We spray crops under contract and run our own fleet, flown by two-person crews from pickups. We need a four-rotor spraying drone that one crew can carry, fill and mend at the field edge.

1. Volume: 200 machines a year. Middle of the market: repair bills count as much as purchase price.
2. Payload: 20 litres of water-based chemical, 20 kg at most.
3. Mass: no more than 35 kg with battery and an empty tank, so that two people can lift it.
4. Flight: at least 6 minutes from one battery, starting with a full tank. Total thrust at least 1.7 times loaded weight, for gusts.
5. Spraying: at least 8 L/min in total. Droplet size must change from the remote control, without changing parts. No dripping after shut-off.
6. Transport: packs without tools into 1.2 by 1.2 m of load bed, 0.7 m high. One slip of the hand must not release anything that holds in flight.
7. Battery: changed by hand, and impossible to connect the wrong way round.
8. Tank: a filling opening at least 100 mm across with a strainer, and a drain at the lowest point.
9. Landing: must survive three times its loaded weight coming down on one side first.
10. Sensing: obstacles ahead and behind, and height above the crop.
11. Repair: propeller blades, motors, spray heads and pumps changed in the field with hand tools.
12. Environment: dust, spray mist and fertiliser; rinsed daily with a garden hose.

The maker is a builder of light farm machinery, with machining, sheet metal, welding, printing and assembly in house, and suppliers for castings, forgings, extrusions, composites, mouldings, rubber and electronics.

# The design

**What 20 kg of liquid asks of four rotors**

I allow 31.5 kg for the machine with its 8 kg battery, so take-off is at 51.5 kg. Each rotor then carries 51.5 × 9.81 / 4 = 126 N in hover. For gusts I size the structure for 245 N each: 4 × 245 / 505 = 1.94 times the weight.

A 1,090 mm propeller sweeps 0.93 m². Ideal hover power is 126 N × 7.43 m/s = 940 W; at an assumed figure of merit of 0.71 the shaft needs 1,320 W. At 2,170 rpm that is 5.8 N m. At 85 % electrical efficiency the battery gives 4 × 1,320 / 0.85 / 51.8 V = 120 A. Pumps, atomizers and electronics add up to 8 A. Four fifths of 20 Ah then lasts 7.5 minutes, and longer as the tank empties.

**Packing 2.3 m into 1.2 m**

The rotor axes lie 1,203 and 1,213 mm apart, which leaves 112 mm between tips. Open, the machine spans 2.3 m. The motor pods alone span 1,333 mm, so folding only the blades is not enough.

| Choice | Taken | Dropped | Why it loses |
|---|---|---|---|
| Propeller | 1,090 mm | 760 mm | Rotor power rises by 1,090/760: 180 A in all, 5.3 minutes |
| Arm fold | Sideways, 135° | Upward | 485 + 371 + 65 = 921 mm high |
| | | Downward | The spray head, 240 mm below the arm, swings into the leg, which lies in the same plane |
| Blades | Folding | Fixed | Laid along the folded arms, they cross at the corners at one height |
| Tank | Through the frame | Under it | 21.6 L on this plan area is 372 mm tall; 315 mm is free at the same ground clearance, and the filler would be buried |
| Atomizing | Spinning discs | Pressure nozzles | Droplet size depends on the orifice, so nozzles must be changed |

All arms fold the same way round, so each lies along one side of the frame. A folded motor stands 401 mm from the middle and a stowed blade reaches 104 mm further: 2 × 505 = 1,010 mm.

**The arm and its fold**

The arms are 40 × 36 mm carbon tube. At the root sleeve the moment is 245 N × 0.55 m = 135 N m; over a section modulus of 2,160 mm³ this is 62 MPa.

The fold sees 245 × 0.371 = 91 N m. A 10 mm shoulder screw, 36 mm beside the tube's axis, carries it alone. The bushes' centres are 25 mm apart, so each takes 91 / 0.025 = 3.6 kN. The knuckle has only 4 mm of metal round its bushes. I estimate about 400 MPa there in a 225 N m proof load, which 6061 would not stand, so it is 7075-T6. Plate this thick yields at about 440 MPa, too close for an estimate: the eye's stress and fatigue must be worked out before release, and the eye thickened if they fail. The fork's eyes have 5 mm of metal round the screw and lie farther apart, and stay 6061.

A sprung hook holds the butt faces together. A thumb screw is the second lock, and enters the latch only when that is fully down. Two ball plungers hold the arm folded.

**Rotor, bearings and air**

| Per rotor | Needed | Available |
|---|---|---|
| Torque, loaded hover | 5.8 N m | 6 N m rated |
| Torque, 1.9 times the weight | 11 N m | 11 N m peak |
| Controller current, loaded hover | 30 A | 80 A |
| Controller current, full thrust | 89 A | 150 A for 10 s |

Direct drive needs no gearbox. Two 6001 bearings carry the shaft, and a circlip under the lower one takes the thrust. The bell draws air through twenty 10 mm holes in the pod, past the controller's fins and up between the coils.

A blade pulls with an estimated 4.4 kN at top speed. A bronze bush spreads this over 12 × 14 mm: 26 MPa. Hub and strap hold both ends of the blade bolt.

**Liquid, battery and balance**

The tank hangs by its shoulders on the side beams. Its V ends in a flat sump with one outlet for both pumps and the drain. Each pump gives 5 L/min to the two heads on its side. A 55 mm disc at 16,000 rpm has a rim speed of 46 m/s; its speed sets the droplet size. A check valve on each stalk is meant to stop drips.

The battery slides down behind the tank. Its 8 kg at 107 mm behind the middle nearly balances 20 kg at 50 mm ahead: with the rest centred, the centre of mass lies 3 mm forward when full and 27 mm aft when empty. The guides are 20 and 34 mm wide, so a reversed pack stops more than 100 mm above its contacts.

One pull on the handle draws in all four catches, so the pack has a second lock that the handle does not work: an M5 thumb screw in a keeper on the rear beam. Of its 10 mm, 5 lie in the keeper and 1.5 in the gap, and 3.5 stand in the pack's back. Six turns free it.

**Landing on one side**

Three times the weight on one skid is 1,516 N, or 758 N at each leg. With 144 mm of lever to the socket's mouth that is 109 N m. The 25.4 × 1.6 mm tube has a modulus of 670 mm³, so it sees 163 MPa against a yield of 240 MPa. The runner lands on pads 138 mm inward of the legs' feet. With free ends it sees 758 N × 138 mm = 105 N m, or 210 MPa over the 500 mm³ of modulus left at its peg holes; how far the bends relieve it, a drop test must show. Pads 203 mm inward would make this 154 N m and 308 MPa, past the yield.

**Making 200 a year**

| Pieces | Material | Process and what it asks |
|---|---|---|
| Beams, tube clamps, battery keeper | 6061 | Extruded: constant section, sawn and machined |
| Corners, forks, leg sockets | 6061 | Milled: one part of each kind for all four corners |
| Knuckles, latches, hubs | 7075 | Milled |
| Motor plates, hub straps | 7075 | Laser cut flat, threads or reamed holes in a jig |
| Cradle, tray, tank straps, gussets | 5052 | Laser cut; all but the gussets bent |
| Skid frames | 6061 tube | Bent soft, then aged |
| Motor bases, bells, spacers; shafts | 6061; 303 stainless | Turned; bells and shafts get their critical diameters in one chucking |
| Blades, pods | PA6-GF30 | Moulded: 800 or more a year pay for tools; draft |
| Spray discs | Acetal | Moulded |
| Tank; outlet | HDPE | Rotomoulded; turned and welded on |
| Canopy, front cover | ASA | Thermoformed: draft, 2 mm skin |
| Board cover | ASA | Printed: many windows, no tool |

I buy the carbon tubes, stators and magnet rings, controllers, pumps, battery, radars, flight controller and fittings.

**Leads through a moving joint**

Two power leads and a data lead run inside beam, corner and arm. A loose coil in the inner tube pays out as the arm folds, and a clamp in the knuckle takes the pull. Hoses run outside, where a leak shows. Distribution board and rotor controllers are potted; radars, flowmeters, flight controller and radio are bought sealed to IP67.

**Assembly and repair**

Frame and landing gear come first, then battery bay, avionics, tank, arms, covers, propellers and battery. A motor comes off with its plate and controller: remove the pod's bowl, part the plugs, loosen two clamp screws, take out the key screw and slide it off the tube.

**Verdict against the brief**

1. Volume: processes suit 200 a year. Cost: not costed; purchase price and repair bills must both be worked out before the first batch.
2. Payload: 20 kg by calculation, to be tested in flight. Tank volume is estimated at 21.6 L; check by filling. A denser liquid must stop at 20 kg.
3. Mass: 31.5 kg estimated; weigh the first machine.
4. Flight: 7.5 minutes and 1.9 times the weight by calculation; to be tested.
5. Spraying: pumps are rated at 10 L/min together; flow, droplet range and dripping to be tested.
6. Transport: met, about 1,010 × 1,000 × 624 mm of the 1,200 × 1,200 × 700 mm allowed, without tools. Each arm has two locks, and so has the battery; its thumb screw adds one move to each battery change.
7. Battery: met; it lifts out by hand, and a reversed pack stops more than 100 mm above its contacts.
8. Tank: met, 113 mm clear inside the basket's rim where 100 mm is asked, outlet in the sump.
9. Landing: to be tested. Legs and runner hold by calculation, the runner with 210 MPa at its peg holes against a yield of 240 MPa.
10. Sensing: front, rear and terrain radars fitted; to be tested.
11. Repair: met for the listed items, with hex keys: one bolt holds a blade, two screws a spray head and four a pump, and a motor comes off as above.
12. Environment: to be tested. The covers only shed splashes, so no pressure washer.

Still open, besides the knuckle's eye and the points above:
- Loaded hover uses 97 % of rated motor torque, and the margin is gone at 53.3 kg, or at a figure of merit of 0.69. Motor temperatures need a test stand; if they are too high, a motor with more rated torque must replace this one.
- A quadcopter cannot lose a rotor, and a fuse that fails by itself brings the machine down. But the battery's fuse must pass the current of all four, and could let one shorted lead catch fire; a short stops that rotor anyway. So each plus lead has a 100 A fuse on the board, above the 89 A of full thrust. At the battery's peak of 400 A the lead's 5.3 mm² of copper goes from 60 to 200 °C in 3.4 s; the fuse is ordered to blow within 2 s. Smaller fault currents need a bench test. The fuses are potted in, so a blown one costs the board. The buyer has yet to say whether he takes the risk of a fall and the price of a board; if not, each plus lead needs two smaller fuses in parallel, so that one can fail in hover, in holders outside the potting. A parachute would not open in time at spraying height.
- Inner arm tubes are bonded at both ends. A broken one costs a corner and a fork too, and is workshop work. He must be asked about this as well; if it won't do, clamped joints have to replace the glue.

design.py (build123d, millimetres) builds the pieces and their assembly, and ends with product, the parts list, where each made piece names the folder of its shop programs. Its other words: bodies: what moves as one, the first standing still; joins: how the copies of a body hold; joints: a tree, each at 0 in the pose drawn; stops: copies that meet at the end of a range; followers: pushed along until they touch; springs: their two ends; cables: drawn only; order: each copy with the way it comes from, and how far; show: about six seconds of the product at work; carries: the load of its use; yearly: how many are made in a year; spec: the ratings, loads, sizes and flows of such a product; drives: what moves each axis; tools: tool points with their payload; balances: it walks, flies, swims or balances; tolerances: datums, sizes and fits that matter, by piece. Part 1 of 4:

FILE: design.py
"""Crop-spraying quadcopter of the 20 litre class: folding arms, drop-in tank, four spinning-disc atomizers."""

import math
from collections import defaultdict, namedtuple

from build123d import *


# ---- Skeleton. An arm's own frame starts where the beams' middles cross, with x outward.
FRAME_X, FRAME_Y, FRAME_Z = 180, 185, 485  # middles of the beams
ARMS = {"front right": (1, -1), "rear right": (1, 1), "rear left": (-1, 1), "front left": (-1, -1)}
FOLD_AT, MOTOR_AT = 225, 596  # along the arm
PROPELLER_ANGLES = {"front right": 80, "rear right": 65, "rear left": 98, "front left": 79}  # from its arm
TUBE_D, TUBE_BORE, TUBE_SEAT = 40, 36, 40.1
SLEEVE_D = 48

# ---- Stock sheet, screws
SHEET, PLATE, GASKET, SQUEEZE = 3.04, 4.76, 2, 0.3
BEND_R, WASHER_T = 3.2, 1.6
PITCH = {3: 0.5, 4: 0.7, 5: 0.8, 6: 1, 8: 1.25}
CLEAR = {3: 3.4, 4: 4.5, 5: 5.5, 6: 6.6}
BUTTON_HEAD = {3: (5.7, 1.65, 2), 4: (7.6, 2.2, 2.5), 5: (9.5, 2.75, 3)}  # ISO 7380: across, high, key
CAP_HEAD = {3: (5.5, 3, 2.5), 4: (7, 4, 3), 5: (8.5, 5, 4)}  # ISO 4762
PRESS_NUT = (5.4, 7.9, 2)  # M4 self-clinching nut: hole, across, high
LOCK_NUT = {4: (7, 3.2, 5), 5: (8, 4.7, 6.2), 6: (10, 5.2, 7), 8: (13, 6.8, 9.2)}  # ISO 10511: flats, hexagon's height, height
SHOULDER_SCREW = {8: (6, 11, 4.6, 2.6, 13, 5.5, 4), 10: (8, 13, 6.2, 3.1, 16, 7, 5)}  # ISO 7379: thread and its length, neck and its length, head and its height, key

# ---- Frame
BEAM_W, BEAM_H, BEAM_WEB, BEAM_FLANGE = 20, 52, 2, 4  # walls
BEAM_END, TONGUE_END, TONGUE_PLAY = 27, 67, 0.1  # from the corner's middle; the tongues are milled to suit each batch of extrusion
FACE_SCREWS, FACE_SCREW_Z, FLANGE_SCREW = (36, 59), 14, 47.5
CORNER_NOSE, CORNER_R, ROOT_END, ROOT_FLOOR, ROOT_SCREW = 14, 8.5, 46, 2, 32
NOSE_SCREW = (7, 21)
WAY_D, WAY_ROOM_D, WAY_ROOM_END = 13, 27, -8  # cable ways
RADAR_BOLT_X = 75
BEAM_SLOT_Y, BEAM_SLOT, BEAM_SLOT_R = 85, (58, 26), 8  # cables leave the side beams here
WING_SCREWS, AERIAL_SCREW_Y, CLIP_SCREW_Y = (62, 108), -82, 0
GUSSET_R, GUSSET_CROOK = 7, 36

# ---- Landing gear
LEG_D, LEG_WALL, LEG_SPLAY, LEG_BEND_R, LEG_TOP_X, SKID_Z = 25.4, 1.6, 20, 55, -14, 19
SOCKET_FLANGE, SOCKET_D, SOCKET_BORE, SOCKET_PAD_R, SOCKET_PAD_X = 5, 31, 25.6, 16.5, (-8.5, 1.5)
SOCKET_FLOOR, LEG_END, SOCKET_PAD, SOCKET_BOLT, SOCKET_END = 10, 10.3, 17, 33, 46  # down the leg
CROSS_D, CROSS_WALL, CROSS_Y = 19.05, 1.2, 35
TEE_WALL, TEE_GAP, TEE_LONG, TEE_STEM, TEE_EAR = 3.5, 0.5, 60, 44, 4
TEE_SCREWS, PEG_D, PEG_H, PEG_X = [(21, 18), (21, -18), (-21, 0)], 5, 2.5, 33  # pegs
PAD_LONG, PAD_WALL, PAD_Y = 110, 6.5, (-150, 150)  # near the legs' feet, to spare the runner

# ---- Fold, from its butt faces
HALF_LONG, HALF_FLOOR, HALF_BORE, HALF_FLAT, HALF_SCREW = 56, 8, 34, 25, 41
PIVOT_Y, PIVOT_D, LUG, LUG_R, FOLD_RANGE = 36, 10, 10, 6, 135  # the pivot alone carries the arm's bending: 90 N m at full thrust, 225 in proof
FORK_HEAD, FORK_GAP, FORK_RELIEF, STOP_CHAMFER, KNUCKLE_HEAD, KNUCKLE_H = 33, 34.2, 5, 1.5, 26, 32
BUSH_D, BUSH_LONG, BUSH_FLANGE = 12, 9, 18
LATCH_X, LATCH_Z, LATCH_W, LATCH_PIN, LATCH_RANGE = -16, 32, 12.7, 5, 18
EAR_BACK, EAR_IN, EAR_OUT, EAR_TOP = -23, 6.6, 12, 38
TOOTH_X, TOOTH_W, TOOTH_TOP = (5, 16), 12, 36.5
LATCH_HOOK, LATCH_RELIEF, HOOK_SAG = 32.5, 2.5, 0.05  # the hook's face is an arc about the pin; a set screw in the tooth is run up to it, leaving no play
LATCH_HEEL, LATCH_SOLE, LATCH_ROOF, HOOK_TIP = (10, 15.5), HALF_FLAT - LATCH_Z, TOOTH_TOP - LATCH_Z + 0.3, -3  # the heel rests on the fork, whether the arm is open or folded
LATCH_OUTLINE = [(-50, 9, 1.5), (-34, 4, 6), (-11, 4, 6), (-5, -5.5, 3), (LATCH_HEEL[0], LATCH_SOLE), (LATCH_HEEL[1], LATCH_SOLE, 1), (LATCH_HEEL[1], LATCH_ROOF, 5), (LATCH_HOOK - 1, LATCH_ROOF),
                 (LATCH_HOOK - 1, HOOK_TIP), (35, HOOK_TIP, 1.5), (49, 7.5, 1.5), (42, 13, 3), (-32, 10, 12), (-50, 13.5, 1.5)]
LOCK_X, LOCK_LONG, LOCK_HOLE, LOCK_HEAD, LOCK_TURNS = -5.5, 10, 5.2, (12, 8), 6  # second lock: an M5 thumb screw in the ear, which enters the latch only when that is right down
DETENT_AT, DETENT_M, DETENT_LONG, DETENT_BALL, DETENT_STROKE, DETENT_DIP, DETENT_SEAT = (-13.5, 4.4), 8, 16, 4.5, 1.5, 0.8, 3.5  # from the pivot: two ball plungers keep the arm folded, 2.5 N m
GUIDE_BORE, GUIDE_SUNK = 18, 1  # bushes keep the leads off the butt faces
ARM_LEADS = [(5.5, 116), (5.5, -116), (3.5, 0)]  # plus, minus and CAN: diameter, and angle in the bundle
BUNDLE_R = 4.2
SPRING_X, SPRING_D, SPRING_WIRE, SPRING_COILS, SPRING_FITTED, SPRING_FREE = -38, 7.5, 0.9, 7, 17, 21
SPRING_SEAT, SPRING_SUNK = 8, 3

# ---- Pod, from the motor's axis at the arm's height
CLAMP_X, CLAMP_TOP, CLAMP_LUG, CLAMP_LUG_Z, CLAMP_SLIT = (-120, -64), 23.5, 33, 9, 2
CLAMP_SCREWS, CLAMP_SCREW_Y, PINCH_Y = (-111, -73), 19, 27.5
KEY_X, KEY_HOLE = -92, 4.1  # a screw through the clamp into the tube sets the rotor's axis upright and keeps the pod on
DECK = CLAMP_TOP + PLATE  # top of the motor plate
POD_R, POD_END, POD_NECK, POD_NECK_R, POD_WALL, POD_DRAFT = 65, -134, 39, 19, 2.4, 2
POD_SHOULDER, POD_TOP, POD_CHAMFER, POD_MOUTH = 15, 34, 7, 94
POD_FLOOR, POD_EDGE, POD_BOTTOM, POD_CONE_R = -27, 11, -42, 25
POD_WELLS, WELL_D, WELL_WALL = [(25, 45), (-50, 33), (-50, -33), (25, -45)], 9, 1.8
POD_SCREWS, POD_BOSS_D, LAMP_X = [(51, 0), (-20, 47), (-20, -47)], 7.4, -92
LAMP_LEAD, LAMP_HOLE, PHASE_SLOT = (-58, 0), 8, (-33.5, 10, 24)
POD_VENTS, POD_VENT_R, POD_VENT_D = (0, 18, 36, 86, 104, 122, 171), 46.5, 10  # each side of the arm: cooling air comes in, water runs out
NECK_VENTS = [(x, y) for x in (-68, -84, -100) for y in (-19, 19)]
POD_RIBS, POD_RIB_T = 6, 1.6
STALK_SOCKET_D, STALK_SOCKET_END, STALK_BOLT_Z, STALK_LEAD_D = 33, -76, -62, 19
ESC_SIZE, ESC_SCREW, ESC_EAR, ESC_FIN, ESC_FIN_PITCH = (74, 54, 21), (-14, 12, 33), 4, (1.2, 18), 4.5
PLATE_VENTS = [(-1, 35, 16), (-32, 27, 14)]  # each side of the arm: x, y, diameter
LAMP_SIZE, LAMP_FACE, LAMP_Z, BRACKET_T, BRACKET_W = (48, 42, 32), (40, 25), 19, 2, 16

# ---- Motor, 80 x 29 stator in two 6001 bearings
BEARING_BORE, BEARING_D, BEARING_W = 12, 28, 8
BASE_D, BASE_FLANGE, BASE_PILOT, BASE_PILOT_H, BASE_SCREW, BASE_WAIST = 54, 6, 31.8, 2.5, 16, 24
PILOT_HOLE, BEARING_SEAT, JOURNAL, SHAFT_PRESS = 32, 27.99, 12.01, 12.04
TOWER_D, TOWER_STEP_D, TOWER_TOP, LOWER_BEARING = 36, 39, 66, 30
SPACER_D, SPACER_BORE, SPACER_LONG = 15.875, 12.2, TOWER_TOP - LOWER_BEARING - 2 * BEARING_W  # between the inner rings: the shaft is pressed in against it, not through the balls
STATOR_D, STATOR_Z, STATOR_H, END_TURN, STATOR_TEETH = 80, 35, 29, 2.5, 24
AIR_SLOT, AIR_SLOT_R = (12, 2.4), 32  # between the coils; the bell's spokes draw air up through them
MAGNET_BORE, YOKE_BORE, YOKE_D, MAGNET_Z, MAGNET_H, POLES = 80.8, 84.4, 88, 34, 31, 28
BELL_D, BELL_Z, BELL_TOP, BELL_RIM, BELL_BOSS, BELL_UNDER = 91, 33, 75, 71.5, 46, 67
VENTS, VENT_W, VENT_R, VENT_Z = 12, 9, 31.5, 66.5
SHAFT_HEAD, SHAFT_HEAD_H, SHAFT_END, CLIP_GROOVE = 16, 4, 27, 11.5  # groove for a DIN 471 12 x 1 circlip

# ---- Propeller, 43 inch
BLADE_PIN, HUB_R, HUB_END_R, HUB_H = 32, 22, 12, 14
HUB_ZONE, STRAP_ZONE = 0.03, 0.05  # position of the blade bolts' holes
HUB_SCREW, HUB_POST, HUB_POST_R, STRAP_SCREW = (6, 16), (26, 20), 4, 8
ROOT_R, ROOT_T, ROOT_NECK, ROOT_WASHER, WAVE_GAP, BLADE_BOLT, BLADE_BOLT_D = 16, 14, 24, 1, 0.8, 25, 8
ROOT_BUSH, ROOT_WEB = 12, 4  # a bronze bush spreads the blade's pull, 4.4 kN at top speed, over the eye
POST_H = ROOT_T + 2 * ROOT_WASHER + WAVE_GAP
BLADE_RANGE, ROOT_WALL = 108, 3.8
# From the blade's pin: span, leading edge, trailing edge, pitch, thickness, edge land, height
BLADE_ROWS = [(8, 9, -9, 0, 6.4, 2.4, 0), (30, 12, -14, 6, 6.4, 2.2, 0), (55, 21, -36, 17, 6.4, 1.4, 0), (85, 28, -53, 19, 6.2, 1, 0.5), (120, 30, -54, 17.5, 6, 1, 1),
              (170, 29, -51, 15, 5.6, 1, 1.5), (230, 27, -46, 12.5, 5, 1, 1.5), (300, 24, -39, 10.5, 4.6, 1, 0), (370, 20, -32, 9, 4, 1, -3.5), (435, 16, -26, 8, 3.2, 1, -8),
              (480, 12, -22, 7.5, 2.6, 1, -12), (500, 8, -20, 7, 2.2, 1, -14), (513, -2, -16, 7, 1.6, 1, -15.5)]
BLADE_CAMBER = 0.04

# ---- Atomizer, under the pod
STALK_D, STALK_WALL, STALK_SEAT, STALK_END = 25.4, 1.2, 25.6, -168
HEAD_TOP, HEAD_WAIST, HEAD_END, HEAD_TOP_D, HEAD_D, HEAD_WEB, HEAD_LEAD = -148, -182, -198, 29, 37, 3, 14
CUP_D, CUP_TOP, CUP_FLOOR, CUP_END, CUP_BORE, CUP_SCREW_Z = 32, -186, -218, -232, 25, -192
SPIN_D, SPIN_LONG, SPIN_SHAFT, SPIN_FLAT, SPIN_SCREW = 24, 40, 5, 2, 8
FEED_Z, FEED_SEAT, FEED_R, FEED_D = -225, 15, 8.5, 2.5
DISC_D, DISC_Z, DISC_WALL, DISC_RISE, DISC_HUB, DISC_HUB_H, DISC_RIBS = 55, -241, 1.8, 3, 9, 7.5, 18
VALVE_X, VALVE_Z, VALVE_LONG, VALVE_BODY = 28, -128, 50, 22
HOSE_D, HOSE_Z, UNION_X, CLIP_REACH, CLIP_TAB = 8, -31, -165, 12, 2

# ---- Tank
TANK_X, TANK_FRONT, TANK_BACK, TANK_WALL, TANK_EDGE, TANK_CROOK = 166, -142, 42, 3, 9, 3  # depth
TANK_TIP, TANK_TIP_R, TANK_HIP = 139, 70, 222
SHOULDER_X, SHOULDER_TOP, DOME_X, DOME_TOP = 186, 535, 92, 582
FACET = [(166, -142, 330), (140, -142, 511), (186, -108, 511)]  # the upper front corners are cut off on this plane
FACET_R = 6
NECK_Y, NECK_D, NECK_CORE, NECK_TOP, NECK_MOUTH = -55, 144, 139, 605, 116
NECK_PITCH, NECK_TURNS, NECK_THREAD_Z, THREAD_CREST, THREAD_FLANK, THREAD_PLAY = 5, 2, 588.5, 1.5, 15, 0.5  # trapezoidal thread 144 x 5, 2.5 deep
BOSS_Z, HEXAGONS, RELIEF = 313, (63, 45, 28), 2.5  # stiffening hexagons, across half their flats
RAYS, RAY_FROM, RAY_TO, RAY_W = range(0, 360, 60), 75, 133, 13
BEAD_X, BEAD_Z = (-110, -37, 37, 110), (295, 490)  # beads in the back
SUMP_Z, SUMP_R, SUMP_RISE, OUTLET_Y, OUTLET_HOLE = 144, 27, 19, -8, 30  # a flat sump in the tip of the V takes the outlet
LEVEL_AT, LEVEL_HOLE, LEVEL_THREAD, LEVEL_FLANGE, LEVEL_NUT, LEVEL_OUT = (-30, 185), 23, 16, 2, 6, 9  # it switches with 0.6 L left
OUTLET_D, OUTLET_LONG, OUTLET_SPIGOT, OUTLET_THREAD, OUTLET_PITCH, OUTLET_TAPPED = 50, 29, 2.5, 24, 2, 11
PORT_ANGLES, PORT_Z, PORT_SEAT, PORT_SEAT_D = (60, 120, 0), -11.5, 22.5, 20  # right pump, left pump, drain
STRAINER_HEAD, STRAINER_THREAD, STRAINER_LONG = 34, 10, 76
DRAIN_X, DRAIN_Y, DRAIN_END, DRAIN_LEG = 87, -66, (-46, 77), 22
G14, G14_PITCH, G14_CORE = 13.16, 1.337, 11.8
CAP_D, CAP_TOP_D, CAP_Z, CAP_WALL, CAP_SKIRT, SKIRT_WALL = 168, 156, 587, 2.6, -2, 1.9
CAP_DOME_D, CAP_DOME_H, CAP_RIBS, CAP_RIB_H, CAP_VENT = 76, 10, 8, 5, 10
CAP_GASKET, CAP_SQUEEZE, CAP_GASKET_BORE, CAP_RELIEF, CAP_LAND = 3, 0.8, 127, 12, 0.4  # closed-cell EPDM foam; the cap is home when it meets the basket's rim
BASKET_D, BASKET_H, BASKET_RIM_D, BASKET_RIM = 115, 70, 122, CAP_GASKET - CAP_SQUEEZE  # it hangs inside the cap's gasket
STRAP_W, FOAM, STRAP_PAD, FOAM_GAP = 12, (12, 130, 6), (12, 130, 4.5), 4  # foam tape centres the tank between the beams, solid rubber holds it down
BUFFER, RAIL_Z, RAIL_W, RAIL_LEG = (15, 30), (345, 500), 6, 8  # two buffers press it back against rubber rails on the cradle

# ---- Canopy: facets as (point, outward normal) on its right half
SKIN, CANOPY_Z, CANOPY_EDGE, CUT_OUT_R = 2, 519, 8, 8.5
CANOPY_BACK = ((0, 178, CANOPY_Z), (0, 8, 1))
CANOPY_WING = [((194, 0, CANOPY_Z), (5, 0, 1)), ((194, -166, CANOPY_Z), (1, -3.4, 1.6)), ((0, -145, 549), (0, -1, 5.6)), ((0, 0, 579), (0, 0, 1)), ((0, -190, CANOPY_Z), (0, -28, 1)), CANOPY_BACK]
CANOPY_RIDGE = [((112, 0, CANOPY_Z), (8, 0, 1)), ((0, -194.7, CANOPY_Z), (0, -28, 1)), ((0, 0, DOME_TOP + SKIN), (0, 0, 1)), ((0, 60, CANOPY_Z), (0, 8, 1))]
CANOPY_COLLAR = [((121, 0, 579), (4, 0, 1)), ((0, 31, 584), (0, -4, 1)), ((0, 40, 602), (0, 1, 6.6)), ((0, 172, CANOPY_Z), (0, 8, 1))]
CANOPY_DECK, CANOPY_HOLE, BAY_X, BAY_Y, FRONT_NOTCH = 579, 152, 96, 49, (86, 570)  # openings
MAST_AT, MAST_D, MAST_H, MAST_STUD = (158, 116), 17, 18, 11
POST_AT, POST_D = (140, 116), 9.525
SEAL_T, SEAL_SQUEEZE = 1, 0.2  # rubber under the antennas and the covers' screws
NOSE_W, NOSE_Z, NOSE_BACK, NOSE_DEEP, NOSE_DRAFT, NOSE_EDGE = 202, (442, 583), -195.3, 35, 4, 8
TRAY_W, TRAY_Z, TRAY_EAR, TRAY_EAR_Z, NOSE_SCREWS, NOSE_SCREW_Y = 194.8, (452, 568), 21, (462, 562), (472, 552), -210

# ---- Battery bay and electrics
BATTERY, BATTERY_Y, BATTERY_FOOT = (173, 110, 243), 107, 4
GUIDE_W, GUIDE_Z, GUIDE_FLARE, GUIDE_LEAD = {1: 20, -1: 34}, (40, 170), 6, 30  # right and left guides differ, so a pack that is turned round stops far above the contacts
CRADLE_X, CRADLE_Z, CRADLE_WING_X, CRADLE_WING_Y, CRADLE_FOOT_X, CRADLE_FOOT_Y = 87.5, 331, 189, 126, 112, 122
APRON_Y, APRON_W, APRON_END = 167, 160, 205
CATCH_Y, CATCH_Z, CATCH, CATCH_OUT, CATCH_IN = (72, 142), 470, (16, 14), 5, 9  # windows for the pack's sprung catches, which reach 4 past the walls' faces
KEEPER, KEEPER_SCREW, KEEPER_GAP, KEEPER_LOCK, KEEPER_POCKET = (40, 30, 5), 14, 1.5, 22, (7, 5)  # second lock: an angle on the rear beam, whose thumb screw enters the pack's back
BOARD, BOARD_R, BOARD_T, BOARD_SEAT, BOARD_SCREW = (140, 94), 3, 2, 10.8, (65, 42)
BOX, BOX_H, BOX_WALL, BOX_POST, BOX_PROP_X, WINDOW_PLAY, POTTING_H = (170, 104), 17.4, 2.1, (78, 40), 27, 0.3, 17.1
CONTACT, CONTACT_X, CONTACT_TAB, CONTACT_SLOT = (20, 9, 3), 14, (16, 3, 24), (58, 18)
CONTACT_POCKET, CONTACT_FLOAT, CONTACT_SHROUD, CONTACT_SEAL = 21, 1.2, 3, 6  # the pack's sockets float; their shroud squeezes a foam block round the blades against the potting
CONTACT_PINS, CONTACT_HOLE, XT90_PITCH, XT90_HOLE = [(x, y) for x in (-6.75, -2.25, 2.25, 6.75) for y in (-2.25, 2.25)], 2.4, 11, 6
# XT90, and JST JWPF of 2, 3, 4, 6 and 8 poles: a plug fits only sockets that are wired alike
SOCKETS, PLUG_END = {"Power": (10.2, 21.2, 17), "Level": (8.1, 7, 15), "Rotor": (8.4, 9, 15), "Signal": (8.4, 11, 15), "Pump": (12.8, 9.8, 15), "Flight": (12.5, 11.8, 15)}, 26
POWER_AT = {"front right": (54, -33), "rear right": (54, -7), "rear left": (-54, -7), "front left": (-54, -33)}
SIGNAL_AT = {"front right": (38, -22), "rear right": (38, 6), "rear left": (-38, 6), "front left": (-38, -22), "right pump": (54, 22), "left pump": (-54, 22),
             "right flow": (36, 37), "left flow": (-36, 37), "flight": (22, -37), "level": (-22, -37), "terrain": (12, 37), "rear radar": (-12, 37)}
SIGNAL_KIND = {**dict.fromkeys(SIGNAL_AT, "Signal"), **dict.fromkeys(ARMS, "Rotor"), "right pump": "Pump", "left pump": "Pump", "flight": "Flight", "level": "Level"}
FUSE, FUSE_AT = (12, 7, 5), [(39.5, -12.5), (39.5, -3.5), (-39.5, -3.5), (-39.5, -12.5)]  # under the board, one for each rotor's plus lead
PUMP, PUMP_X, PUMP_Z, PUMP_FEET, PUMP_PORT = (76, 52, 123), 40, 225, (31, 258, 310), 18
METER, METER_Y, METER_Z, METER_EAR = (28, 34, 70), 142, 400, 53
CONTROLLER, CONTROLLER_Z, CONTROLLER_SCREW, DAMPER = (120, 48, 17), 538, (66, 16), (10, 8)
RADAR, RADAR_Z, RADAR_SCREW = (104, 52, 18), FRAME_Z, 58
RADIO, RADIO_SCREW = (76, 36, 20), 44
FLIGHT_LEAD, FLIGHT_LEAD_X, CABLE_CLAMP = 4.5, 99, (8, 20)
TERRAIN, TERRAIN_AT, TERRAIN_SCREW, SHELF_W = (56, 26, 30), (-18, 123, 164), 34, 36  # it hangs from a shelf and looks down between the suction hoses

ROOT2 = math.sqrt(2)
FRAME_TOP, FRAME_UNDER = FRAME_Z + BEAM_H / 2, FRAME_Z - BEAM_H / 2
BOX_Z = CRADLE_Z - SHEET - BOX_H
BOARD_Z = BOX_Z + BOARD_SEAT
UP, DOWN = (0, 0, 1), (0, 0, -1)
STANDS, HANGS = (Align.CENTER, Align.CENTER, Align.MIN), (Align.CENTER, Align.CENTER, Align.MAX)
SIDES = (1, -1)
QUADRANTS = [(1, 1), (-1, 1), (-1, -1), (1, -1)]


# ---------------------------------------------------------------- modelling aids
Bore = namedtuple("Bore", "at along d depth tap tap_depth pitch ream flat", defaults=(0, 0, 0, 0, False))


def tapped(at, along, m, deep):
    """A coarse thread so deep, drilled three pitches further."""
    return Bore(tuple(at), tuple(along), round(m - PITCH[m], 1), deep + 3 * PITCH[m], m, deep)


def drill(holes):
    """Takes the holes out of the part that is being built."""
    tools = []
    for h in holes:
        r, mouth = (h.ream or h.d) / 2, (h.tap or h.ream or h.d) / 2
        steps = [(mouth, 0), (mouth, h.tap_depth), (r, h.tap_depth)] if h.tap else [(r, 0)]
        outline = [(0, 0), *steps, (r, h.depth), (0, h.depth + (0 if h.flat else r / math.tan(math.radians(59))))]
        tools.append(Plane(h.at, z_dir=h.along).location * Solid.revolve(Face(Wire.make_polygon([(x, 0, z) for x, z in outline])), 360, Axis.Z))
    for tool in tools:
        add(tool, mode=Mode.SUBTRACT)


def belt(*wheels):
    """The face inside a band drawn tight round circles (x, y, r), which are listed anticlockwise."""
    runs, edges = [], []
    for (x, y, r), (u, v, s) in zip(wheels, wheels[1:] + wheels[:1]):
        a = math.atan2(v - y, u - x) - math.acos((r - s) / math.hypot(u - x, v - y))
        runs.append((a, Vector(x + r * math.cos(a), y + r * math.sin(a)), Vector(u + s * math.cos(a), v + s * math.sin(a))))
    for (x, y, r), (a, _, p), (b, q, end) in zip(wheels, runs[-1:] + runs[:-1], runs):
        if (p - q).length > 1e-6:
            half = a + (b - a) % math.tau / 2
            edges.append(Edge.make_three_point_arc(p, (x + r * math.cos(half), y + r * math.sin(half)), q))
        edges.append(Edge.make_line(q, end))
    return Face(Wire(edges))


def rounded(points):
    """A polygon of (x, y) or (x, y, corner radius)."""
    face = Face(Wire.make_polygon([p[:2] for p in points]))
    for p in points:
        if len(p) > 2:
            face = face.fillet_2d(p[2], [face.vertices().sort_by_distance((*p[:2], 0))[0]])
    return face if face.normal_at().Z > 0 else -face


def lathe(outline, mode=Mode.ADD):
    """Revolves (r, z) points about z, into the part that is being built."""
    add(Solid.revolve(Plane.XZ * rounded(outline), 360, Axis.Z), mode=mode)


def block(x, y, z, mode=Mode.ADD):
    """A box between these pairs of limits."""
    add(Solid.make_box(*(abs(b - a) for a, b in (x, y, z)), Plane((min(x), min(y), min(z)))), mode=mode)


def rod(d, start, end, mode=Mode.ADD):
    """A cylinder from point to point."""
    way = Vector(end) - Vector(start)
    add(Solid.make_cylinder(d / 2, way.length, Plane(start, z_dir=way)), mode=mode)


def cone(at, d, z, to, draft, mode=Mode.ADD):
    """An upright boss or hole, d across at z, that widens by its draft toward to."""
    grown = d / 2 + abs(to - z) * math.tan(math.radians(draft))
    add(Solid.make_cone(d / 2, grown, abs(to - z), Plane((*at, z), z_dir=(0, 0, to - z))), mode=mode)


def both(size):
    return -size / 2, size / 2


def on(point, up=UP, x=None):
    """The place of a piece whose z points along up."""
    return Plane(tuple(point), x_dir=x, z_dir=tuple(up)).location


# ---------------------------------------------------------------- frame
def along_beam(side, s, out=0, z=0):
    """A point of the corner, s along the beam on that side and out from its middle."""
    return (out - s) / ROOT2, side * (out + s) / ROOT2, z


CORNER_SCREWS = [along_beam(1, FLANGE_SCREW)[:2], along_beam(-1, FLANGE_SCREW)[:2], (NOSE_SCREW[0], -NOSE_SCREW[1]), NOSE_SCREW]
TONGUE = (BEAM_W - 2 * BEAM_WEB - 2 * TONGUE_PLAY, BEAM_H - 2 * BEAM_FLANGE - 2 * TONGUE_PLAY)


def beam_section():
    with BuildSketch() as section:
        RectangleRounded(BEAM_W, BEAM_H, 1)
        RectangleRounded(BEAM_W - 2 * BEAM_WEB, BEAM_H - 2 * BEAM_FLANGE, 1, mode=Mode.SUBTRACT)
    return section.sketch


def beam_end_holes(half):
    """A beam lies along x with its outer face at -y."""
    face = [Bore((e * (half - s), -BEAM_W / 2, k * FACE_SCREW_Z), (0, 1, 0), CLEAR[5], 2 * BEAM_WEB) for s in FACE_SCREWS for e, k in QUADRANTS]
    return face + [Bore((e * (half - FLANGE_SCREW), 0, k * BEAM_H / 2), (0, 0, -k), CLEAR[5], 2 * BEAM_FLANGE) for e, k in QUADRANTS]


CROSS_BEAM_HOLES = beam_end_holes(FRAME_X) + [Bore((e * RADAR_BOLT_X, -BEAM_W / 2, k * FACE_SCREW_Z), (0, 1, 0), CLEAR[4], BEAM_W + 1) for e, k in QUADRANTS]
CROSS_BEAM_HOLES += [Bore((e * RADAR_SCREW, -BEAM_W / 2, 0), (0, 1, 0), CLEAR[4], 2 * BEAM_WEB) for e in SIDES]  # room for the tips of the radar's screws
CROSS_BEAM_HOLES += [tapped((e * KEEPER_SCREW, 0, BEAM_H / 2), DOWN, 4, BEAM_FLANGE + 2) for e in SIDES]  # the battery's keeper stands on the rear beam
SIDE_BEAM_HOLES = beam_end_holes(FRAME_Y) + [tapped((y, 0, k * BEAM_H / 2), (0, 0, -k), 4, BEAM_FLANGE + 2) for y in (*WING_SCREWS, AERIAL_SCREW_Y, CLIP_SCREW_Y) for k in SIDES]


def make_cross_beam():
    with BuildPart() as beam:
        extrude(Plane.YZ * beam_section(), FRAME_X - BEAM_END, both=True)
        drill(CROSS_BEAM_HOLES)
    return beam.part


def make_side_beam():
    with BuildPart() as beam:
        extrude(Plane.YZ * beam_section(), FRAME_Y - BEAM_END, both=True)
        with BuildSketch(Plane.XZ):
            with Locations((BEAM_SLOT_Y, 0)):
                RectangleRounded(*BEAM_SLOT, BEAM_SLOT_R)
        extrude(amount=-BEAM_W, mode=Mode.SUBTRACT)
        drill(SIDE_BEAM_HOLES)
    return beam.part


def corner_plan():
    half = along_beam(1, BEAM_END, BEAM_W / 2)[1]
    side = lambda k: [along_beam(k, BEAM_END, -BEAM_W / 2)[:2], along_beam(k, BEAM_END, BEAM_W / 2)[:2], (CORNER_NOSE, k * half)]
    return rounded([(-BEAM_W / ROOT2, 0, CORNER_R), *side(-1), *side(1)[::-1]])


CORNER_HOLES = [
    *[Bore(along_beam(k, TONGUE_END), along_beam(k, -1), WAY_D, TONGUE_END - 6) for k in SIDES],
    *[tapped(along_beam(k, s, TONGUE[0] / 2, e * FACE_SCREW_Z), along_beam(k, 0, -1), 5, TONGUE[0] + 2) for s in FACE_SCREWS for k, e in QUADRANTS],
    *[tapped(along_beam(k, FLANGE_SCREW, 0, e * TONGUE[1] / 2), (0, 0, -e), 5, 13) for k, e in QUADRANTS],
    *[tapped((NOSE_SCREW[0], k * NOSE_SCREW[1], e * BEAM_H / 2), (0, 0, -e), 5, 12.5) for k, e in QUADRANTS],
    *[tapped((ROOT_SCREW, k * SLEEVE_D / 2, 0), (0, -k, 0), 4, 7) for k in SIDES],
]


def make_corner():
    with BuildPart() as corner:
        extrude(corner_plan(), BEAM_H / 2, both=True)
        for side in SIDES:
            with BuildSketch(Plane(along_beam(side, BEAM_END), x_dir=along_beam(side, 0, 1), z_dir=along_beam(side, 1))):
                RectangleRounded(*TONGUE, 1.5)
            extrude(amount=TONGUE_END - BEAM_END)
        rod(SLEEVE_D, (CORNER_NOSE, 0, 0), (ROOT_END, 0, 0))
        rod(TUBE_SEAT, (ROOT_FLOOR, 0, 0), (ROOT_END, 0, 0), Mode.SUBTRACT)
        rod(WAY_ROOM_D, (WAY_ROOM_END, 0, 0), (ROOT_FLOOR, 0, 0), Mode.SUBTRACT)
        chamfer(corner.faces().sort_by(Axis.X)[-1].edges(), 0.6)
        drill(CORNER_HOLES)
    return corner.part


def make_gusset():
    end = FLANGE_SCREW + GUSSET_R
    side = lambda k: [(*along_beam(k, end, -BEAM_W / 2)[:2], 3), (*along_beam(k, end, BEAM_W / 2)[:2], 3), (*along_beam(k, BEAM_END, BEAM_W / 2)[:2], 8), (CORNER_NOSE, k * along_beam(1, BEAM_END, BEAM_W / 2)[1], 3)]
    with BuildPart() as gusset:
        extrude(rounded([(-BEAM_W / ROOT2, 0, GUSSET_CROOK), *side(-1), *side(1)[::-1]]), SHEET)
        with Locations(*CORNER_SCREWS):
            Hole(CLEAR[5] / 2)
    return gusset.part


# ---------------------------------------------------------------- landing gear
LEG_WAY = Vector(math.sin(math.radians(LEG_SPLAY)), 0, -math.cos(math.radians(LEG_SPLAY)))


def down_leg(t, y=0):
    """A point of the leg socket, t down the leg from the corner's underside."""
    return Vector(LEG_TOP_X, y, 0) + LEG_WAY * t


SOCKET_HOLES = [*[Bore((*at, 0), DOWN, CLEAR[5], SOCKET_FLANGE + 1) for at in CORNER_SCREWS], Bore(tuple(down_leg(SOCKET_BOLT, SOCKET_D / 2)), (0, -1, 0), CLEAR[5], SOCKET_D + 1)]


def socket_pad():
    return belt(*[(x, 0, SOCKET_PAD_R) for x in SOCKET_PAD_X])


def make_leg_socket():
    a, b, c, d = [(*at, r) for at, r in zip(CORNER_SCREWS, (7, 7, 6, 6))]
    with BuildPart() as socket:
        extrude(socket_pad(), -SOCKET_END)
        split(bisect_by=Plane(down_leg(SOCKET_PAD), z_dir=LEG_WAY), keep=Keep.BOTTOM)
        extrude(belt(a, b, c, (SOCKET_PAD_X[1] + 1, 0, SOCKET_PAD_R + 1), d), -SOCKET_FLANGE)
        rod(SOCKET_D, down_leg(SOCKET_PAD), down_leg(SOCKET_END))
        rod(SOCKET_BORE, down_leg(SOCKET_FLOOR), down_leg(SOCKET_END), Mode.SUBTRACT)
        chamfer(socket.faces().sort_by(Axis((0, 0, 0), LEG_WAY))[-1].edges(), 0.6)
        drill(SOCKET_HOLES)
    return socket.part


def leg_point(sy, t, across=0):
    """A point of the right skid frame, t down its front (-1) or rear (1) leg."""
    p = down_leg(t, across)
    return Vector(FRAME_X + (p.X - sy * p.Y) / ROOT2, sy * FRAME_Y + (sy * p.X + p.Y) / ROOT2, FRAME_UNDER + p.Z)


LEG_LONG = (SKID_Z - FRAME_UNDER) / LEG_WAY.Z
SKID_PATH = [leg_point(-1, LEG_END), leg_point(-1, LEG_LONG), leg_point(1, LEG_LONG), leg_point(1, LEG_END)]
SKID_X = SKID_PATH[1].X
SKID_HOLES = [Bore(tuple(leg_point(k, SOCKET_BOLT, LEG_D / 2)), tuple(leg_point(k, 0, -1) - leg_point(k, 0)), CLEAR[5], LEG_D + 1) for k in SIDES]
SKID_HOLES += [Bore((SKID_X, k * CROSS_Y, SKID_Z + LEG_D / 2), DOWN, PEG_D + 0.1, LEG_D + 1) for k in SIDES]


def make_skid_frame():
    with BuildPart() as skid:
        with BuildLine() as path:
            FilletPolyline(*SKID_PATH, radius=LEG_BEND_R)
        with BuildSketch(Plane(SKID_PATH[0], z_dir=SKID_PATH[1] - SKID_PATH[0])):
            Circle(LEG_D / 2)
            Circle(LEG_D / 2 - LEG_WALL, mode=Mode.SUBTRACT)
        sweep(path=path.line)
        drill(SKID_HOLES)
    return skid.part


def tube(d, wall, long, holes=()):
    with BuildPart() as piece:
        with BuildSketch():
            Circle(d / 2)
            Circle(d / 2 - wall, mode=Mode.SUBTRACT)
        extrude(amount=long)
        drill(holes)
    return piece.part


CROSS_LONG = 2 * round(SKID_X - LEG_D / 2 - 4)
CROSS_HOLES = [Bore((CROSS_D / 2, 0, CROSS_LONG / 2 + k * (SKID_X - PEG_X)), (-1, 0, 0), PEG_D + 0.1, CROSS_D + 1) for k in SIDES]


def make_cross_tube():
    return tube(CROSS_D, CROSS_WALL, CROSS_LONG, CROSS_HOLES)


def make_skid_pad():
    return tube(2 * SKID_Z, PAD_WALL, PAD_LONG)


def make_tee_clamp():
    """One half: the skid runs along y, the cross tube along x."""
    with BuildPart() as half:
        rod(LEG_D + 2 * TEE_WALL, (0, -TEE_LONG / 2, 0), (0, TEE_LONG / 2, 0))
        rod(CROSS_D + 2 * TEE_WALL, (0, 0, 0), (TEE_STEM, 0, 0))
        extrude(belt(*[(*at, 6) for at in (TEE_SCREWS[0], TEE_SCREWS[2], TEE_SCREWS[1])]), TEE_GAP + TEE_EAR)
        split(bisect_by=Plane.XY.offset(TEE_GAP))
        rod(LEG_D, (0, -TEE_LONG, 0), (0, TEE_LONG, 0), Mode.SUBTRACT)
        rod(CROSS_D, (0, 0, 0), (TEE_LONG, 0, 0), Mode.SUBTRACT)
        for x, r in ((0, LEG_D / 2), (PEG_X, CROSS_D / 2)):
            cone((x, 0), PEG_D - 0.2, r - PEG_H, r + 1, 1)
        for at in TEE_SCREWS:
            cone(at, CLEAR[4], 0, TEE_GAP + TEE_EAR, 1, Mode.SUBTRACT)
        for corners in ([(-30, TEE_LONG / 2), (30, TEE_LONG / 2)], [(30, -TEE_LONG / 2), (-30, -TEE_LONG / 2)], [(TEE_STEM, 30), (TEE_STEM, -30)]):
            edge = Vector(corners[1]) - Vector(corners[0])
            split(bisect_by=Plane(corners[0], z_dir=(-edge.Y, edge.X, edge.length / 30)), keep=Keep.BOTTOM)  # draft on the ends
    return half.part


# ---------------------------------------------------------------- fold
def half_section(reach=0):
    """Across the arm (y, z): the sleeve with its two flats, and the head that reaches out toward the pivot."""
    head = [(reach, -HALF_FLAT, 0), (reach, HALF_FLAT, 0)] if reach else [(8, -HALF_FLAT, 0), (0, 0, SLEEVE_D / 2)]
    return belt((-8, -HALF_FLAT, 0), *head, (EAR_OUT, EAR_TOP, 0), (-EAR_OUT, EAR_TOP, 0), (0, 0, SLEEVE_D / 2))


def lug_plan(nose, back):
    """A hinge lug from above, rounded at its nose."""
    return rounded([(back, PIVOT_Y - LUG), (nose, PIVOT_Y - LUG, LUG_R), (nose, PIVOT_Y + LUG, LUG_R), (back, PIVOT_Y + LUG)])


def half_sleeve(way, head, reach):
    """What both halves of the fold share; way is the side of the butt face that it lies on."""
    extrude(Plane.YZ * half_section(), HALF_LONG, dir=(way, 0, 0))
    extrude(Plane.YZ * half_section(reach), head, dir=(way, 0, 0))
    split(bisect_by=Plane.XY.offset(HALF_FLAT), keep=Keep.BOTTOM)
    rod(HALF_BORE, (0, 0, 0), (way * HALF_LONG, 0, 0), Mode.SUBTRACT)
    rod(TUBE_SEAT, (way * HALF_FLOOR, 0, 0), (way * HALF_LONG, 0, 0), Mode.SUBTRACT)
    add(Solid.make_cone(TUBE_SEAT / 2 + 0.6, TUBE_SEAT / 2, 0.6, Plane((way * HALF_LONG, 0, 0), z_dir=(-way, 0, 0))), mode=Mode.SUBTRACT)


def detent(angle):
    """The point of the knuckle that lies under the plungers when the arm is folded so far."""
    p = Vector(DETENT_AT).rotate(Axis.Z, -angle)
    return p.X, PIVOT_Y + p.Y


def tube_screws(x):
    return [tapped((x, k * SLEEVE_D / 2, 0), (0, -k, 0), 4, 7) for k in SIDES]


FORK_HOLES = [*tube_screws(-HALF_SCREW), tapped((-HALF_SCREW, 0, -HALF_FLAT), UP, 4, 7), Bore((0, PIVOT_Y, HALF_FLAT), DOWN, PIVOT_D - 0.2, 2 * HALF_FLAT + 2, ream=PIVOT_D),
              Bore((LATCH_X, EAR_OUT, LATCH_Z), (0, -1, 0), 4.8, 2 * EAR_OUT + 2, ream=LATCH_PIN - 0.03), tapped((LOCK_X, -EAR_OUT, LATCH_Z), (0, 1, 0), 5, EAR_OUT - EAR_IN + 2),
              *[tapped((*detent(0), k * HALF_FLAT), (0, 0, -k), DETENT_M, HALF_FLAT - FORK_GAP / 2 + 3) for k in SIDES]]
KNUCKLE_HOLES = [*tube_screws(HALF_SCREW), Bore((0, PIVOT_Y, KNUCKLE_H / 2), DOWN, BUSH_D - 0.2, KNUCKLE_H + 2, ream=BUSH_D),
                 tapped((TOOTH_X[0], 0, LATCH_Z), (1, 0, 0), 5, TOOTH_X[1] - TOOTH_X[0] + 2), *[Bore((*detent(FOLD_RANGE), k * KNUCKLE_H / 2), (0, 0, -k), DETENT_SEAT, 2) for k in SIDES]]
STOP_X = -LUG * math.tan(math.radians(FOLD_RANGE / 2))  # where the folded knuckle's side crosses the fork's


def fork_slot():
    """Seen from the pivot's side (x, z); the land between its two reliefs is the stop of the folded arm."""
    with BuildSketch() as slot:
        with Locations((STOP_X + STOP_CHAMFER, 0)):
            Rectangle(2 * LUG - STOP_X, FORK_GAP, align=(Align.MIN, Align.CENTER))
        with Locations(*[(STOP_X + STOP_CHAMFER, k * (FORK_GAP / 2 - FORK_RELIEF)) for k in SIDES]):
            Circle(FORK_RELIEF)
    return slot.sketch


def make_fork():
    with BuildPart() as fork:
        half_sleeve(-1, FORK_HEAD, PIVOT_Y + LUG)
        extrude(lug_plan(LUG, 0), HALF_FLAT, both=True)
        extrude(Plane.XZ.offset(-SLEEVE_D / 2) * fork_slot(), PIVOT_Y, dir=(0, 1, 0), mode=Mode.SUBTRACT)
        side, land = PIVOT_Y + LUG, STOP_X + STOP_CHAMFER
        extrude(rounded([(STOP_X, side), (land, side - STOP_CHAMFER), (land, side)]), FORK_GAP / 2 - FORK_RELIEF, both=True, mode=Mode.SUBTRACT)
        for side in SIDES:
            block((EAR_BACK, 0), (side * EAR_IN, side * EAR_OUT), (HALF_FLAT, EAR_TOP))
        rod(SPRING_SEAT, (SPRING_X, 0, HALF_FLAT - SPRING_SUNK), (SPRING_X, 0, HALF_FLAT), Mode.SUBTRACT)
        drill(FORK_HOLES)
    return fork.part


def make_knuckle():
    with BuildPart() as knuckle:
        half_sleeve(1, KNUCKLE_HEAD, SLEEVE_D / 2)
        block((0, KNUCKLE_HEAD), (SLEEVE_D / 2, PIVOT_Y), both(KNUCKLE_H))
        extrude(lug_plan(-LUG, KNUCKLE_HEAD), KNUCKLE_H / 2, both=True)
        block(TOOTH_X, both(TOOTH_W), (HALF_FLAT, TOOTH_TOP))
        drill(KNUCKLE_HOLES)
    return knuckle.part


LATCH_SEAT = (SPRING_X - LATCH_X, HALF_FLAT - SPRING_SUNK + SPRING_FITTED - LATCH_Z)
LATCH_HOLES = [Bore((0, 0, LATCH_W / 2), DOWN, 4.8, LATCH_W + 1.5, ream=LATCH_PIN + 0.03), Bore((LOCK_X - LATCH_X, 0, LATCH_W / 2), DOWN, LOCK_HOLE, LATCH_W + 1)]


def make_latch():
    """Lies flat: x outward from its pin, y up."""
    with BuildPart() as latch:
        with BuildSketch(mode=Mode.PRIVATE) as throat:
            Circle(LATCH_HOOK)
            with Locations((LATCH_HOOK, 0)):
                Rectangle(2 * LATCH_RELIEF, 2 * LATCH_ROOF, mode=Mode.INTERSECT)
        with BuildSketch() as side:
            add(rounded(LATCH_OUTLINE))
            add(throat.sketch, mode=Mode.SUBTRACT)
            with Locations((LATCH_HOOK - LATCH_RELIEF, LATCH_ROOF)):
                Circle(LATCH_RELIEF, mode=Mode.SUBTRACT)
            fillet(side.vertices().sort_by_distance((LATCH_HOOK, HOOK_TIP, 0))[0], 1)
        extrude(amount=LATCH_W / 2, both=True)
        rod(SPRING_SEAT, (LATCH_SEAT[0], 0, 0), (*LATCH_SEAT, 0), Mode.SUBTRACT)
        drill(LATCH_HOLES)
    return latch.part


def make_latch_spring():
    return tube(SPRING_D, SPRING_WIRE, SPRING_FITTED)


# ---------------------------------------------------------------- pod
def clamp_section():
    r = CLAMP_TOP
    with BuildSketch() as section:
        add(belt((r - 2, r - 2, 2), (2 - r, r - 2, 2), (0, 0, r)))
        add(rounded([(0, -CLAMP_LUG_Z), (CLAMP_LUG, -CLAMP_LUG_Z, 2), (CLAMP_LUG, CLAMP_LUG_Z, 2), (0, CLAMP_LUG_Z)]))
        Circle(TUBE_SEAT / 2, mode=Mode.SUBTRACT)
    return section.sketch


PLATE_SCREWS = [(x, k * CLAMP_SCREW_Y) for x in CLAMP_SCREWS for k in SIDES]
CLAMP_HOLES = [*[tapped((*at, CLAMP_TOP), DOWN, 5, 8.5) for at in PLATE_SCREWS], *[tapped((x, PINCH_Y, CLAMP_LUG_Z), DOWN, 5, CLAMP_LUG_Z + 1) for x in CLAMP_SCREWS],
               *[Bore((x, PINCH_Y, -CLAMP_LUG_Z), UP, CLEAR[5], CLAMP_LUG_Z - 0.7) for x in CLAMP_SCREWS], tapped((KEY_X, 0, -CLAMP_TOP), UP, 4, 7)]


def make_tube_clamp():
    with BuildPart() as clamp:
        extrude(Plane.YZ.offset(CLAMP_X[0]) * clamp_section(), CLAMP_X[1] - CLAMP_X[0])
        add(Solid.make_cone(TUBE_SEAT / 2 + 0.6, TUBE_SEAT / 2, 0.6, Plane.YZ.offset(CLAMP_X[0])), mode=Mode.SUBTRACT)
        drill(CLAMP_HOLES)
        block(CLAMP_X, (0, CLAMP_LUG), both(CLAMP_SLIT), Mode.SUBTRACT)
    return clamp.part


BASE_SCREWS = [(a * BASE_SCREW, b * BASE_SCREW) for a, b in QUADRANTS]
ESC_SCREWS = [(x, k * ESC_SCREW[2]) for x in ESC_SCREW[:2] for k in SIDES]
PLATE_HOLES = [*[tapped((*at, PLATE), DOWN, 4, PLATE + 2) for at in (*POD_WELLS, *ESC_SCREWS)], *[tapped((*at, PLATE), DOWN, 3, PLATE + 2) for at in POD_SCREWS],
               tapped((LAMP_X, 0, PLATE), DOWN, 4, PLATE + 2), *[Bore((*at, PLATE), DOWN, CLEAR[4], PLATE + 1) for at in BASE_SCREWS],
               Bore((0, 0, PLATE), DOWN, PILOT_HOLE, PLATE + 1)]


def plate_outline():
    end, (a, b, c, d), (nose, left, right) = CLAMP_SCREWS[0], POD_WELLS, POD_SCREWS
    with BuildSketch() as flat:
        add(belt((*nose, 4), (*a, 4.5), (*left, 4.5), (end, CLAMP_SCREW_Y, 6), (end, -CLAMP_SCREW_Y, 6), (*right, 4.5), (*d, 4.5)))
        with Locations(*PLATE_SCREWS):
            Circle(CLEAR[5] / 2, mode=Mode.SUBTRACT)
        with Locations((PHASE_SLOT[0], 0)):
            SlotOverall(PHASE_SLOT[2], PHASE_SLOT[1], rotation=90, mode=Mode.SUBTRACT)
        with Locations(LAMP_LEAD):
            Circle(LAMP_HOLE / 2, mode=Mode.SUBTRACT)
        with Locations((35, 0)):
            SlotOverall(36, 14, rotation=90, mode=Mode.SUBTRACT)
        for x, y, d in PLATE_VENTS:
            with Locations((x, y), (x, -y)):
                Circle(d / 2, mode=Mode.SUBTRACT)
    return flat.sketch


def make_motor_plate():
    with BuildPart() as plate:
        extrude(plate_outline(), PLATE)
        drill(PLATE_HOLES)
    return plate.part


def pod_plan(z, inset):
    """The pod's outline at a height: round under the motor, narrowing to the arm."""
    inset += abs(z) * math.tan(math.radians(POD_DRAFT))
    x, y = POD_END + POD_NECK_R, POD_NECK - POD_NECK_R
    return Pos(0, 0, z) * belt((0, 0, POD_R - inset), (x, y, POD_NECK_R - inset), (x, -y, POD_NECK_R - inset))


def pod_top_body(wall=0):
    knee = wall * math.tan(math.atan2(POD_CHAMFER, POD_TOP - POD_SHOULDER) / 2)
    slope = POD_CHAMFER / (POD_TOP - POD_SHOULDER)
    rows = [(-wall, wall), (POD_SHOULDER - knee, wall), (POD_TOP - wall, wall + (POD_TOP - wall - POD_SHOULDER + knee) * slope)]
    return Solid.make_loft([pod_plan(*row).outer_wire() for row in rows], ruled=True)


def arm_way(side):
    """Where the arm enters the pod; each half is cut a little less than half round."""
    return Solid.make_cylinder(TUBE_D / 2 + 0.5, 60, Plane((CLAMP_X[0] - 60, 0, side / 2), z_dir=(1, 0, 0)))


def make_pod_top():
    with BuildPart() as top:
        add(pod_top_body())
        add(pod_top_body(POD_WALL), mode=Mode.SUBTRACT)
        for at in POD_SCREWS:
            cone(at, POD_BOSS_D, DECK, POD_TOP - 1, 2)
            cone(at, CLEAR[3], DECK, POD_TOP, 1, Mode.SUBTRACT)
        cone((LAMP_X, 0), 9, DECK, POD_TOP - 1, 2)
        cone((LAMP_X, 0), CLEAR[4], DECK, POD_TOP, 1, Mode.SUBTRACT)
        cone(LAMP_LEAD, 5, DECK, POD_TOP, 2, Mode.SUBTRACT)
        cone((0, 0), POD_MOUTH, DECK, POD_TOP, 2, Mode.SUBTRACT)
        add(arm_way(-1), mode=Mode.SUBTRACT)
    return top.part


def pod_bowl_body(wall=0):
    knee = wall * math.tan(math.pi / 8)
    rows = [(POD_FLOOR + wall, POD_EDGE + knee), (POD_FLOOR + POD_EDGE + knee, wall), (0, wall)]
    deep = POD_FLOOR - POD_BOTTOM + 1
    return Solid.make_loft([pod_plan(*row).outer_wire() for row in rows], ruled=True) + Solid.make_cone(POD_CONE_R - knee, POD_CONE_R - knee + deep, deep, Plane.XY.offset(POD_BOTTOM + wall))

def pod_room(wall, well_wall):
    with BuildPart() as room:
        add(pod_bowl_body(wall))
        for at in POD_WELLS:
            cone(at, WELL_D + 2 * well_wall - 0.04, CLAMP_TOP, POD_BOTTOM, 1, Mode.SUBTRACT)
    return room.part


STALK_BOLT = [Bore((0, STALK_SOCKET_D / 2 + 1, STALK_BOLT_Z), (0, -1, 0), CLEAR[4], STALK_SOCKET_D + 3)]


def make_pod_bowl(drilled=True):
    seat = CLAMP_TOP - POD_WALL
    with BuildPart() as bowl:
        add(pod_bowl_body())
        add(pod_room(POD_WALL, WELL_WALL), mode=Mode.SUBTRACT)
        for at in POD_WELLS:  # screw wells, open below
            cone(at, WELL_D + 2 * WELL_WALL - 0.04, CLAMP_TOP, 0, 1)
            cone(at, WELL_D, seat, POD_BOTTOM - 1, 1, Mode.SUBTRACT)
            cone(at, CLEAR[4], CLAMP_TOP, seat, 1, Mode.SUBTRACT)
        foot, top, r = POD_BOTTOM + POD_WALL / 2, POD_FLOOR + POD_WALL / 2, STALK_LEAD_D / 2 + 2
        across = lambda z, start, t: Pos(0, 0, z) * rounded([(start, -t / 2), (POD_CONE_R + z - foot - 0.5, -t / 2), (POD_CONE_R + z - foot - 0.5, t / 2), (start, t / 2)])
        rib = loft([across(foot, r, POD_RIB_T + 0.3), across(top, r + 1, POD_RIB_T - 0.3)], mode=Mode.PRIVATE)
        with PolarLocations(0, POD_RIBS, 180 / POD_RIBS):  # they carry a knock on the stalk into the cone
            add(rib)
        ring = [tuple(Vector(POD_VENT_R, 0).rotate(Axis.Z, angle))[:2] for angle in {k * a for a in POD_VENTS for k in SIDES}]
        for at in (*ring, *NECK_VENTS, (KEY_X, 0)):
            cone(at, POD_VENT_D, POD_FLOOR + POD_WALL, POD_FLOOR, 1, Mode.SUBTRACT)
        cone((0, 0), STALK_SOCKET_D - 1, STALK_SOCKET_END, POD_BOTTOM + 1, 1)
        cone((0, 0), STALK_SEAT, POD_BOTTOM, STALK_SOCKET_END, 0.5, Mode.SUBTRACT)
        cone((0, 0), STALK_LEAD_D, POD_BOTTOM, 0, 2, Mode.SUBTRACT)
        add(arm_way(1), mode=Mode.SUBTRACT)
        drill(STALK_BOLT if drilled else [])
    return bowl.part


# ---------------------------------------------------------------- motor and propeller
BASE_HOLES = [tapped((*at, DECK), UP, 4, BASE_FLANGE + 1.5) for at in BASE_SCREWS]
BASE_OUTSIDE = [(BASE_PILOT / 2 - 0.4, DECK - BASE_PILOT_H), (BASE_PILOT / 2, DECK - BASE_PILOT_H + 0.4), (BASE_PILOT / 2, DECK), (BASE_D / 2, DECK), (BASE_D / 2, DECK + BASE_FLANGE),
                (TOWER_STEP_D / 2, DECK + BASE_FLANGE), (TOWER_STEP_D / 2, STATOR_Z), (TOWER_D / 2, STATOR_Z), (TOWER_D / 2, TOWER_TOP - 0.6), (TOWER_D / 2 - 0.6, TOWER_TOP)]
BASE_INSIDE = [(BEARING_SEAT / 2 + 0.4, TOWER_TOP), (BEARING_SEAT / 2, TOWER_TOP - 0.4), (BEARING_SEAT / 2, TOWER_TOP - BEARING_W), (BASE_WAIST / 2, TOWER_TOP - BEARING_W), (BASE_WAIST / 2, LOWER_BEARING + BEARING_W),
               (BEARING_SEAT / 2, LOWER_BEARING + BEARING_W), (BEARING_SEAT / 2, DECK - BASE_PILOT_H + 0.4), (BEARING_SEAT / 2 + 0.4, DECK - BASE_PILOT_H)]


def make_motor_base():
    with BuildPart() as base:
        lathe(BASE_OUTSIDE + BASE_INSIDE)
        drill(BASE_HOLES)
    return base.part


HUB_SCREWS = [(a * HUB_SCREW[0], b * HUB_SCREW[1]) for a, b in QUADRANTS]
BELL_HOLES = [tapped((*at, BELL_TOP), DOWN, 4, BELL_TOP - BELL_UNDER + 1.5) for at in HUB_SCREWS]
BELL_OUTSIDE = [(BELL_D / 2, BELL_Z), (BELL_D / 2, BELL_RIM - 1.5), (BELL_D / 2 - 1.5, BELL_RIM), (BELL_BOSS / 2, BELL_TOP)]
BELL_INSIDE = [(BEARING_BORE / 2, BELL_TOP), (BEARING_BORE / 2, BELL_UNDER), (YOKE_BORE / 2, BELL_UNDER), (YOKE_BORE / 2, MAGNET_Z + MAGNET_H),
               (YOKE_D / 2 + 0.02, MAGNET_Z + MAGNET_H), (YOKE_D / 2 + 0.02, BELL_Z + 0.4), (YOKE_D / 2 + 0.42, BELL_Z)]


def make_motor_bell():
    with BuildPart() as bell:
        lathe(BELL_OUTSIDE + BELL_INSIDE)
        with BuildSketch(Plane.XY.offset(VENT_Z)):
            with PolarLocations(VENT_R + VENT_W, VENTS, 180 / VENTS):
                SlotCenterToCenter(2 * VENT_W, VENT_W)
        extrude(amount=BELL_TOP - VENT_Z, mode=Mode.SUBTRACT)
        drill(BELL_HOLES)
    return bell.part


SHAFT_OUTLINE = [(JOURNAL / 2 - 0.5, SHAFT_END), (JOURNAL / 2, SHAFT_END + 0.5), (JOURNAL / 2, BELL_UNDER - 0.5), (SHAFT_PRESS / 2, BELL_UNDER), (SHAFT_PRESS / 2, BELL_TOP),
                 (SHAFT_HEAD / 2 - 0.02, BELL_TOP), (SHAFT_HEAD / 2 - 0.02, BELL_TOP + SHAFT_HEAD_H - 0.5), (SHAFT_HEAD / 2 - 0.52, BELL_TOP + SHAFT_HEAD_H)]


def make_motor_shaft():
    with BuildPart() as shaft:
        lathe([(0, SHAFT_END), *SHAFT_OUTLINE, (0, BELL_TOP + SHAFT_HEAD_H)])
        lathe([(CLIP_GROOVE / 2, LOWER_BEARING), (CLIP_GROOVE / 2, LOWER_BEARING - 1.1), (BEARING_D, LOWER_BEARING - 1.1), (BEARING_D, LOWER_BEARING)], Mode.SUBTRACT)
    return shaft.part


def make_bearing_spacer():
    return tube(SPACER_D, (SPACER_D - SPACER_BORE) / 2, SPACER_LONG)


BOLT_SUNK = BLADE_BOLT - POST_H - PLATE  # the shoulder stands so deep in the hub
HUB_HOLES = [*[tapped((k * BLADE_PIN, 0, HUB_H - BOLT_SUNK), DOWN, 6, HUB_H) for k in SIDES], *[tapped((k * STRAP_SCREW, 0, HUB_H + POST_H), DOWN, 4, 9) for k in SIDES],
             *[Bore((*at, 0), UP, CLEAR[4], HUB_H + 1) for at in HUB_SCREWS]]


def make_propeller_hub():
    with BuildPart() as hub:
        extrude(belt((BLADE_PIN, 0, HUB_END_R), (0, 0, HUB_R), (-BLADE_PIN, 0, HUB_END_R), (0, 0, HUB_R)), HUB_H)
        with BuildSketch(Plane.XY.offset(HUB_H)):
            RectangleRounded(*HUB_POST, HUB_POST_R)
        extrude(amount=POST_H)
        Cylinder(SHAFT_HEAD / 2, SHAFT_HEAD_H + 1, align=STANDS, mode=Mode.SUBTRACT)
        with Locations(*[(k * BLADE_PIN, 0, HUB_H) for k in SIDES]):
            Cylinder(BLADE_BOLT_D / 2, BOLT_SUNK, align=HANGS, mode=Mode.SUBTRACT)
        drill(HUB_HOLES)
    return hub.part


HUB_STRAP_HOLES = [*[Bore((k * BLADE_PIN, 0, PLATE), DOWN, BLADE_BOLT_D - 0.2, PLATE + 2, ream=BLADE_BOLT_D) for k in SIDES], *[Bore((k * STRAP_SCREW, 0, PLATE), DOWN, CLEAR[4], PLATE + 1) for k in SIDES]]


def make_hub_strap(drilled=True):
    with BuildPart() as strap:
        with BuildSketch():
            SlotCenterToCenter(2 * BLADE_PIN, HUB_POST[1] + 2)
        extrude(amount=PLATE)
        drill(HUB_STRAP_HOLES if drilled else [])
    return strap.part
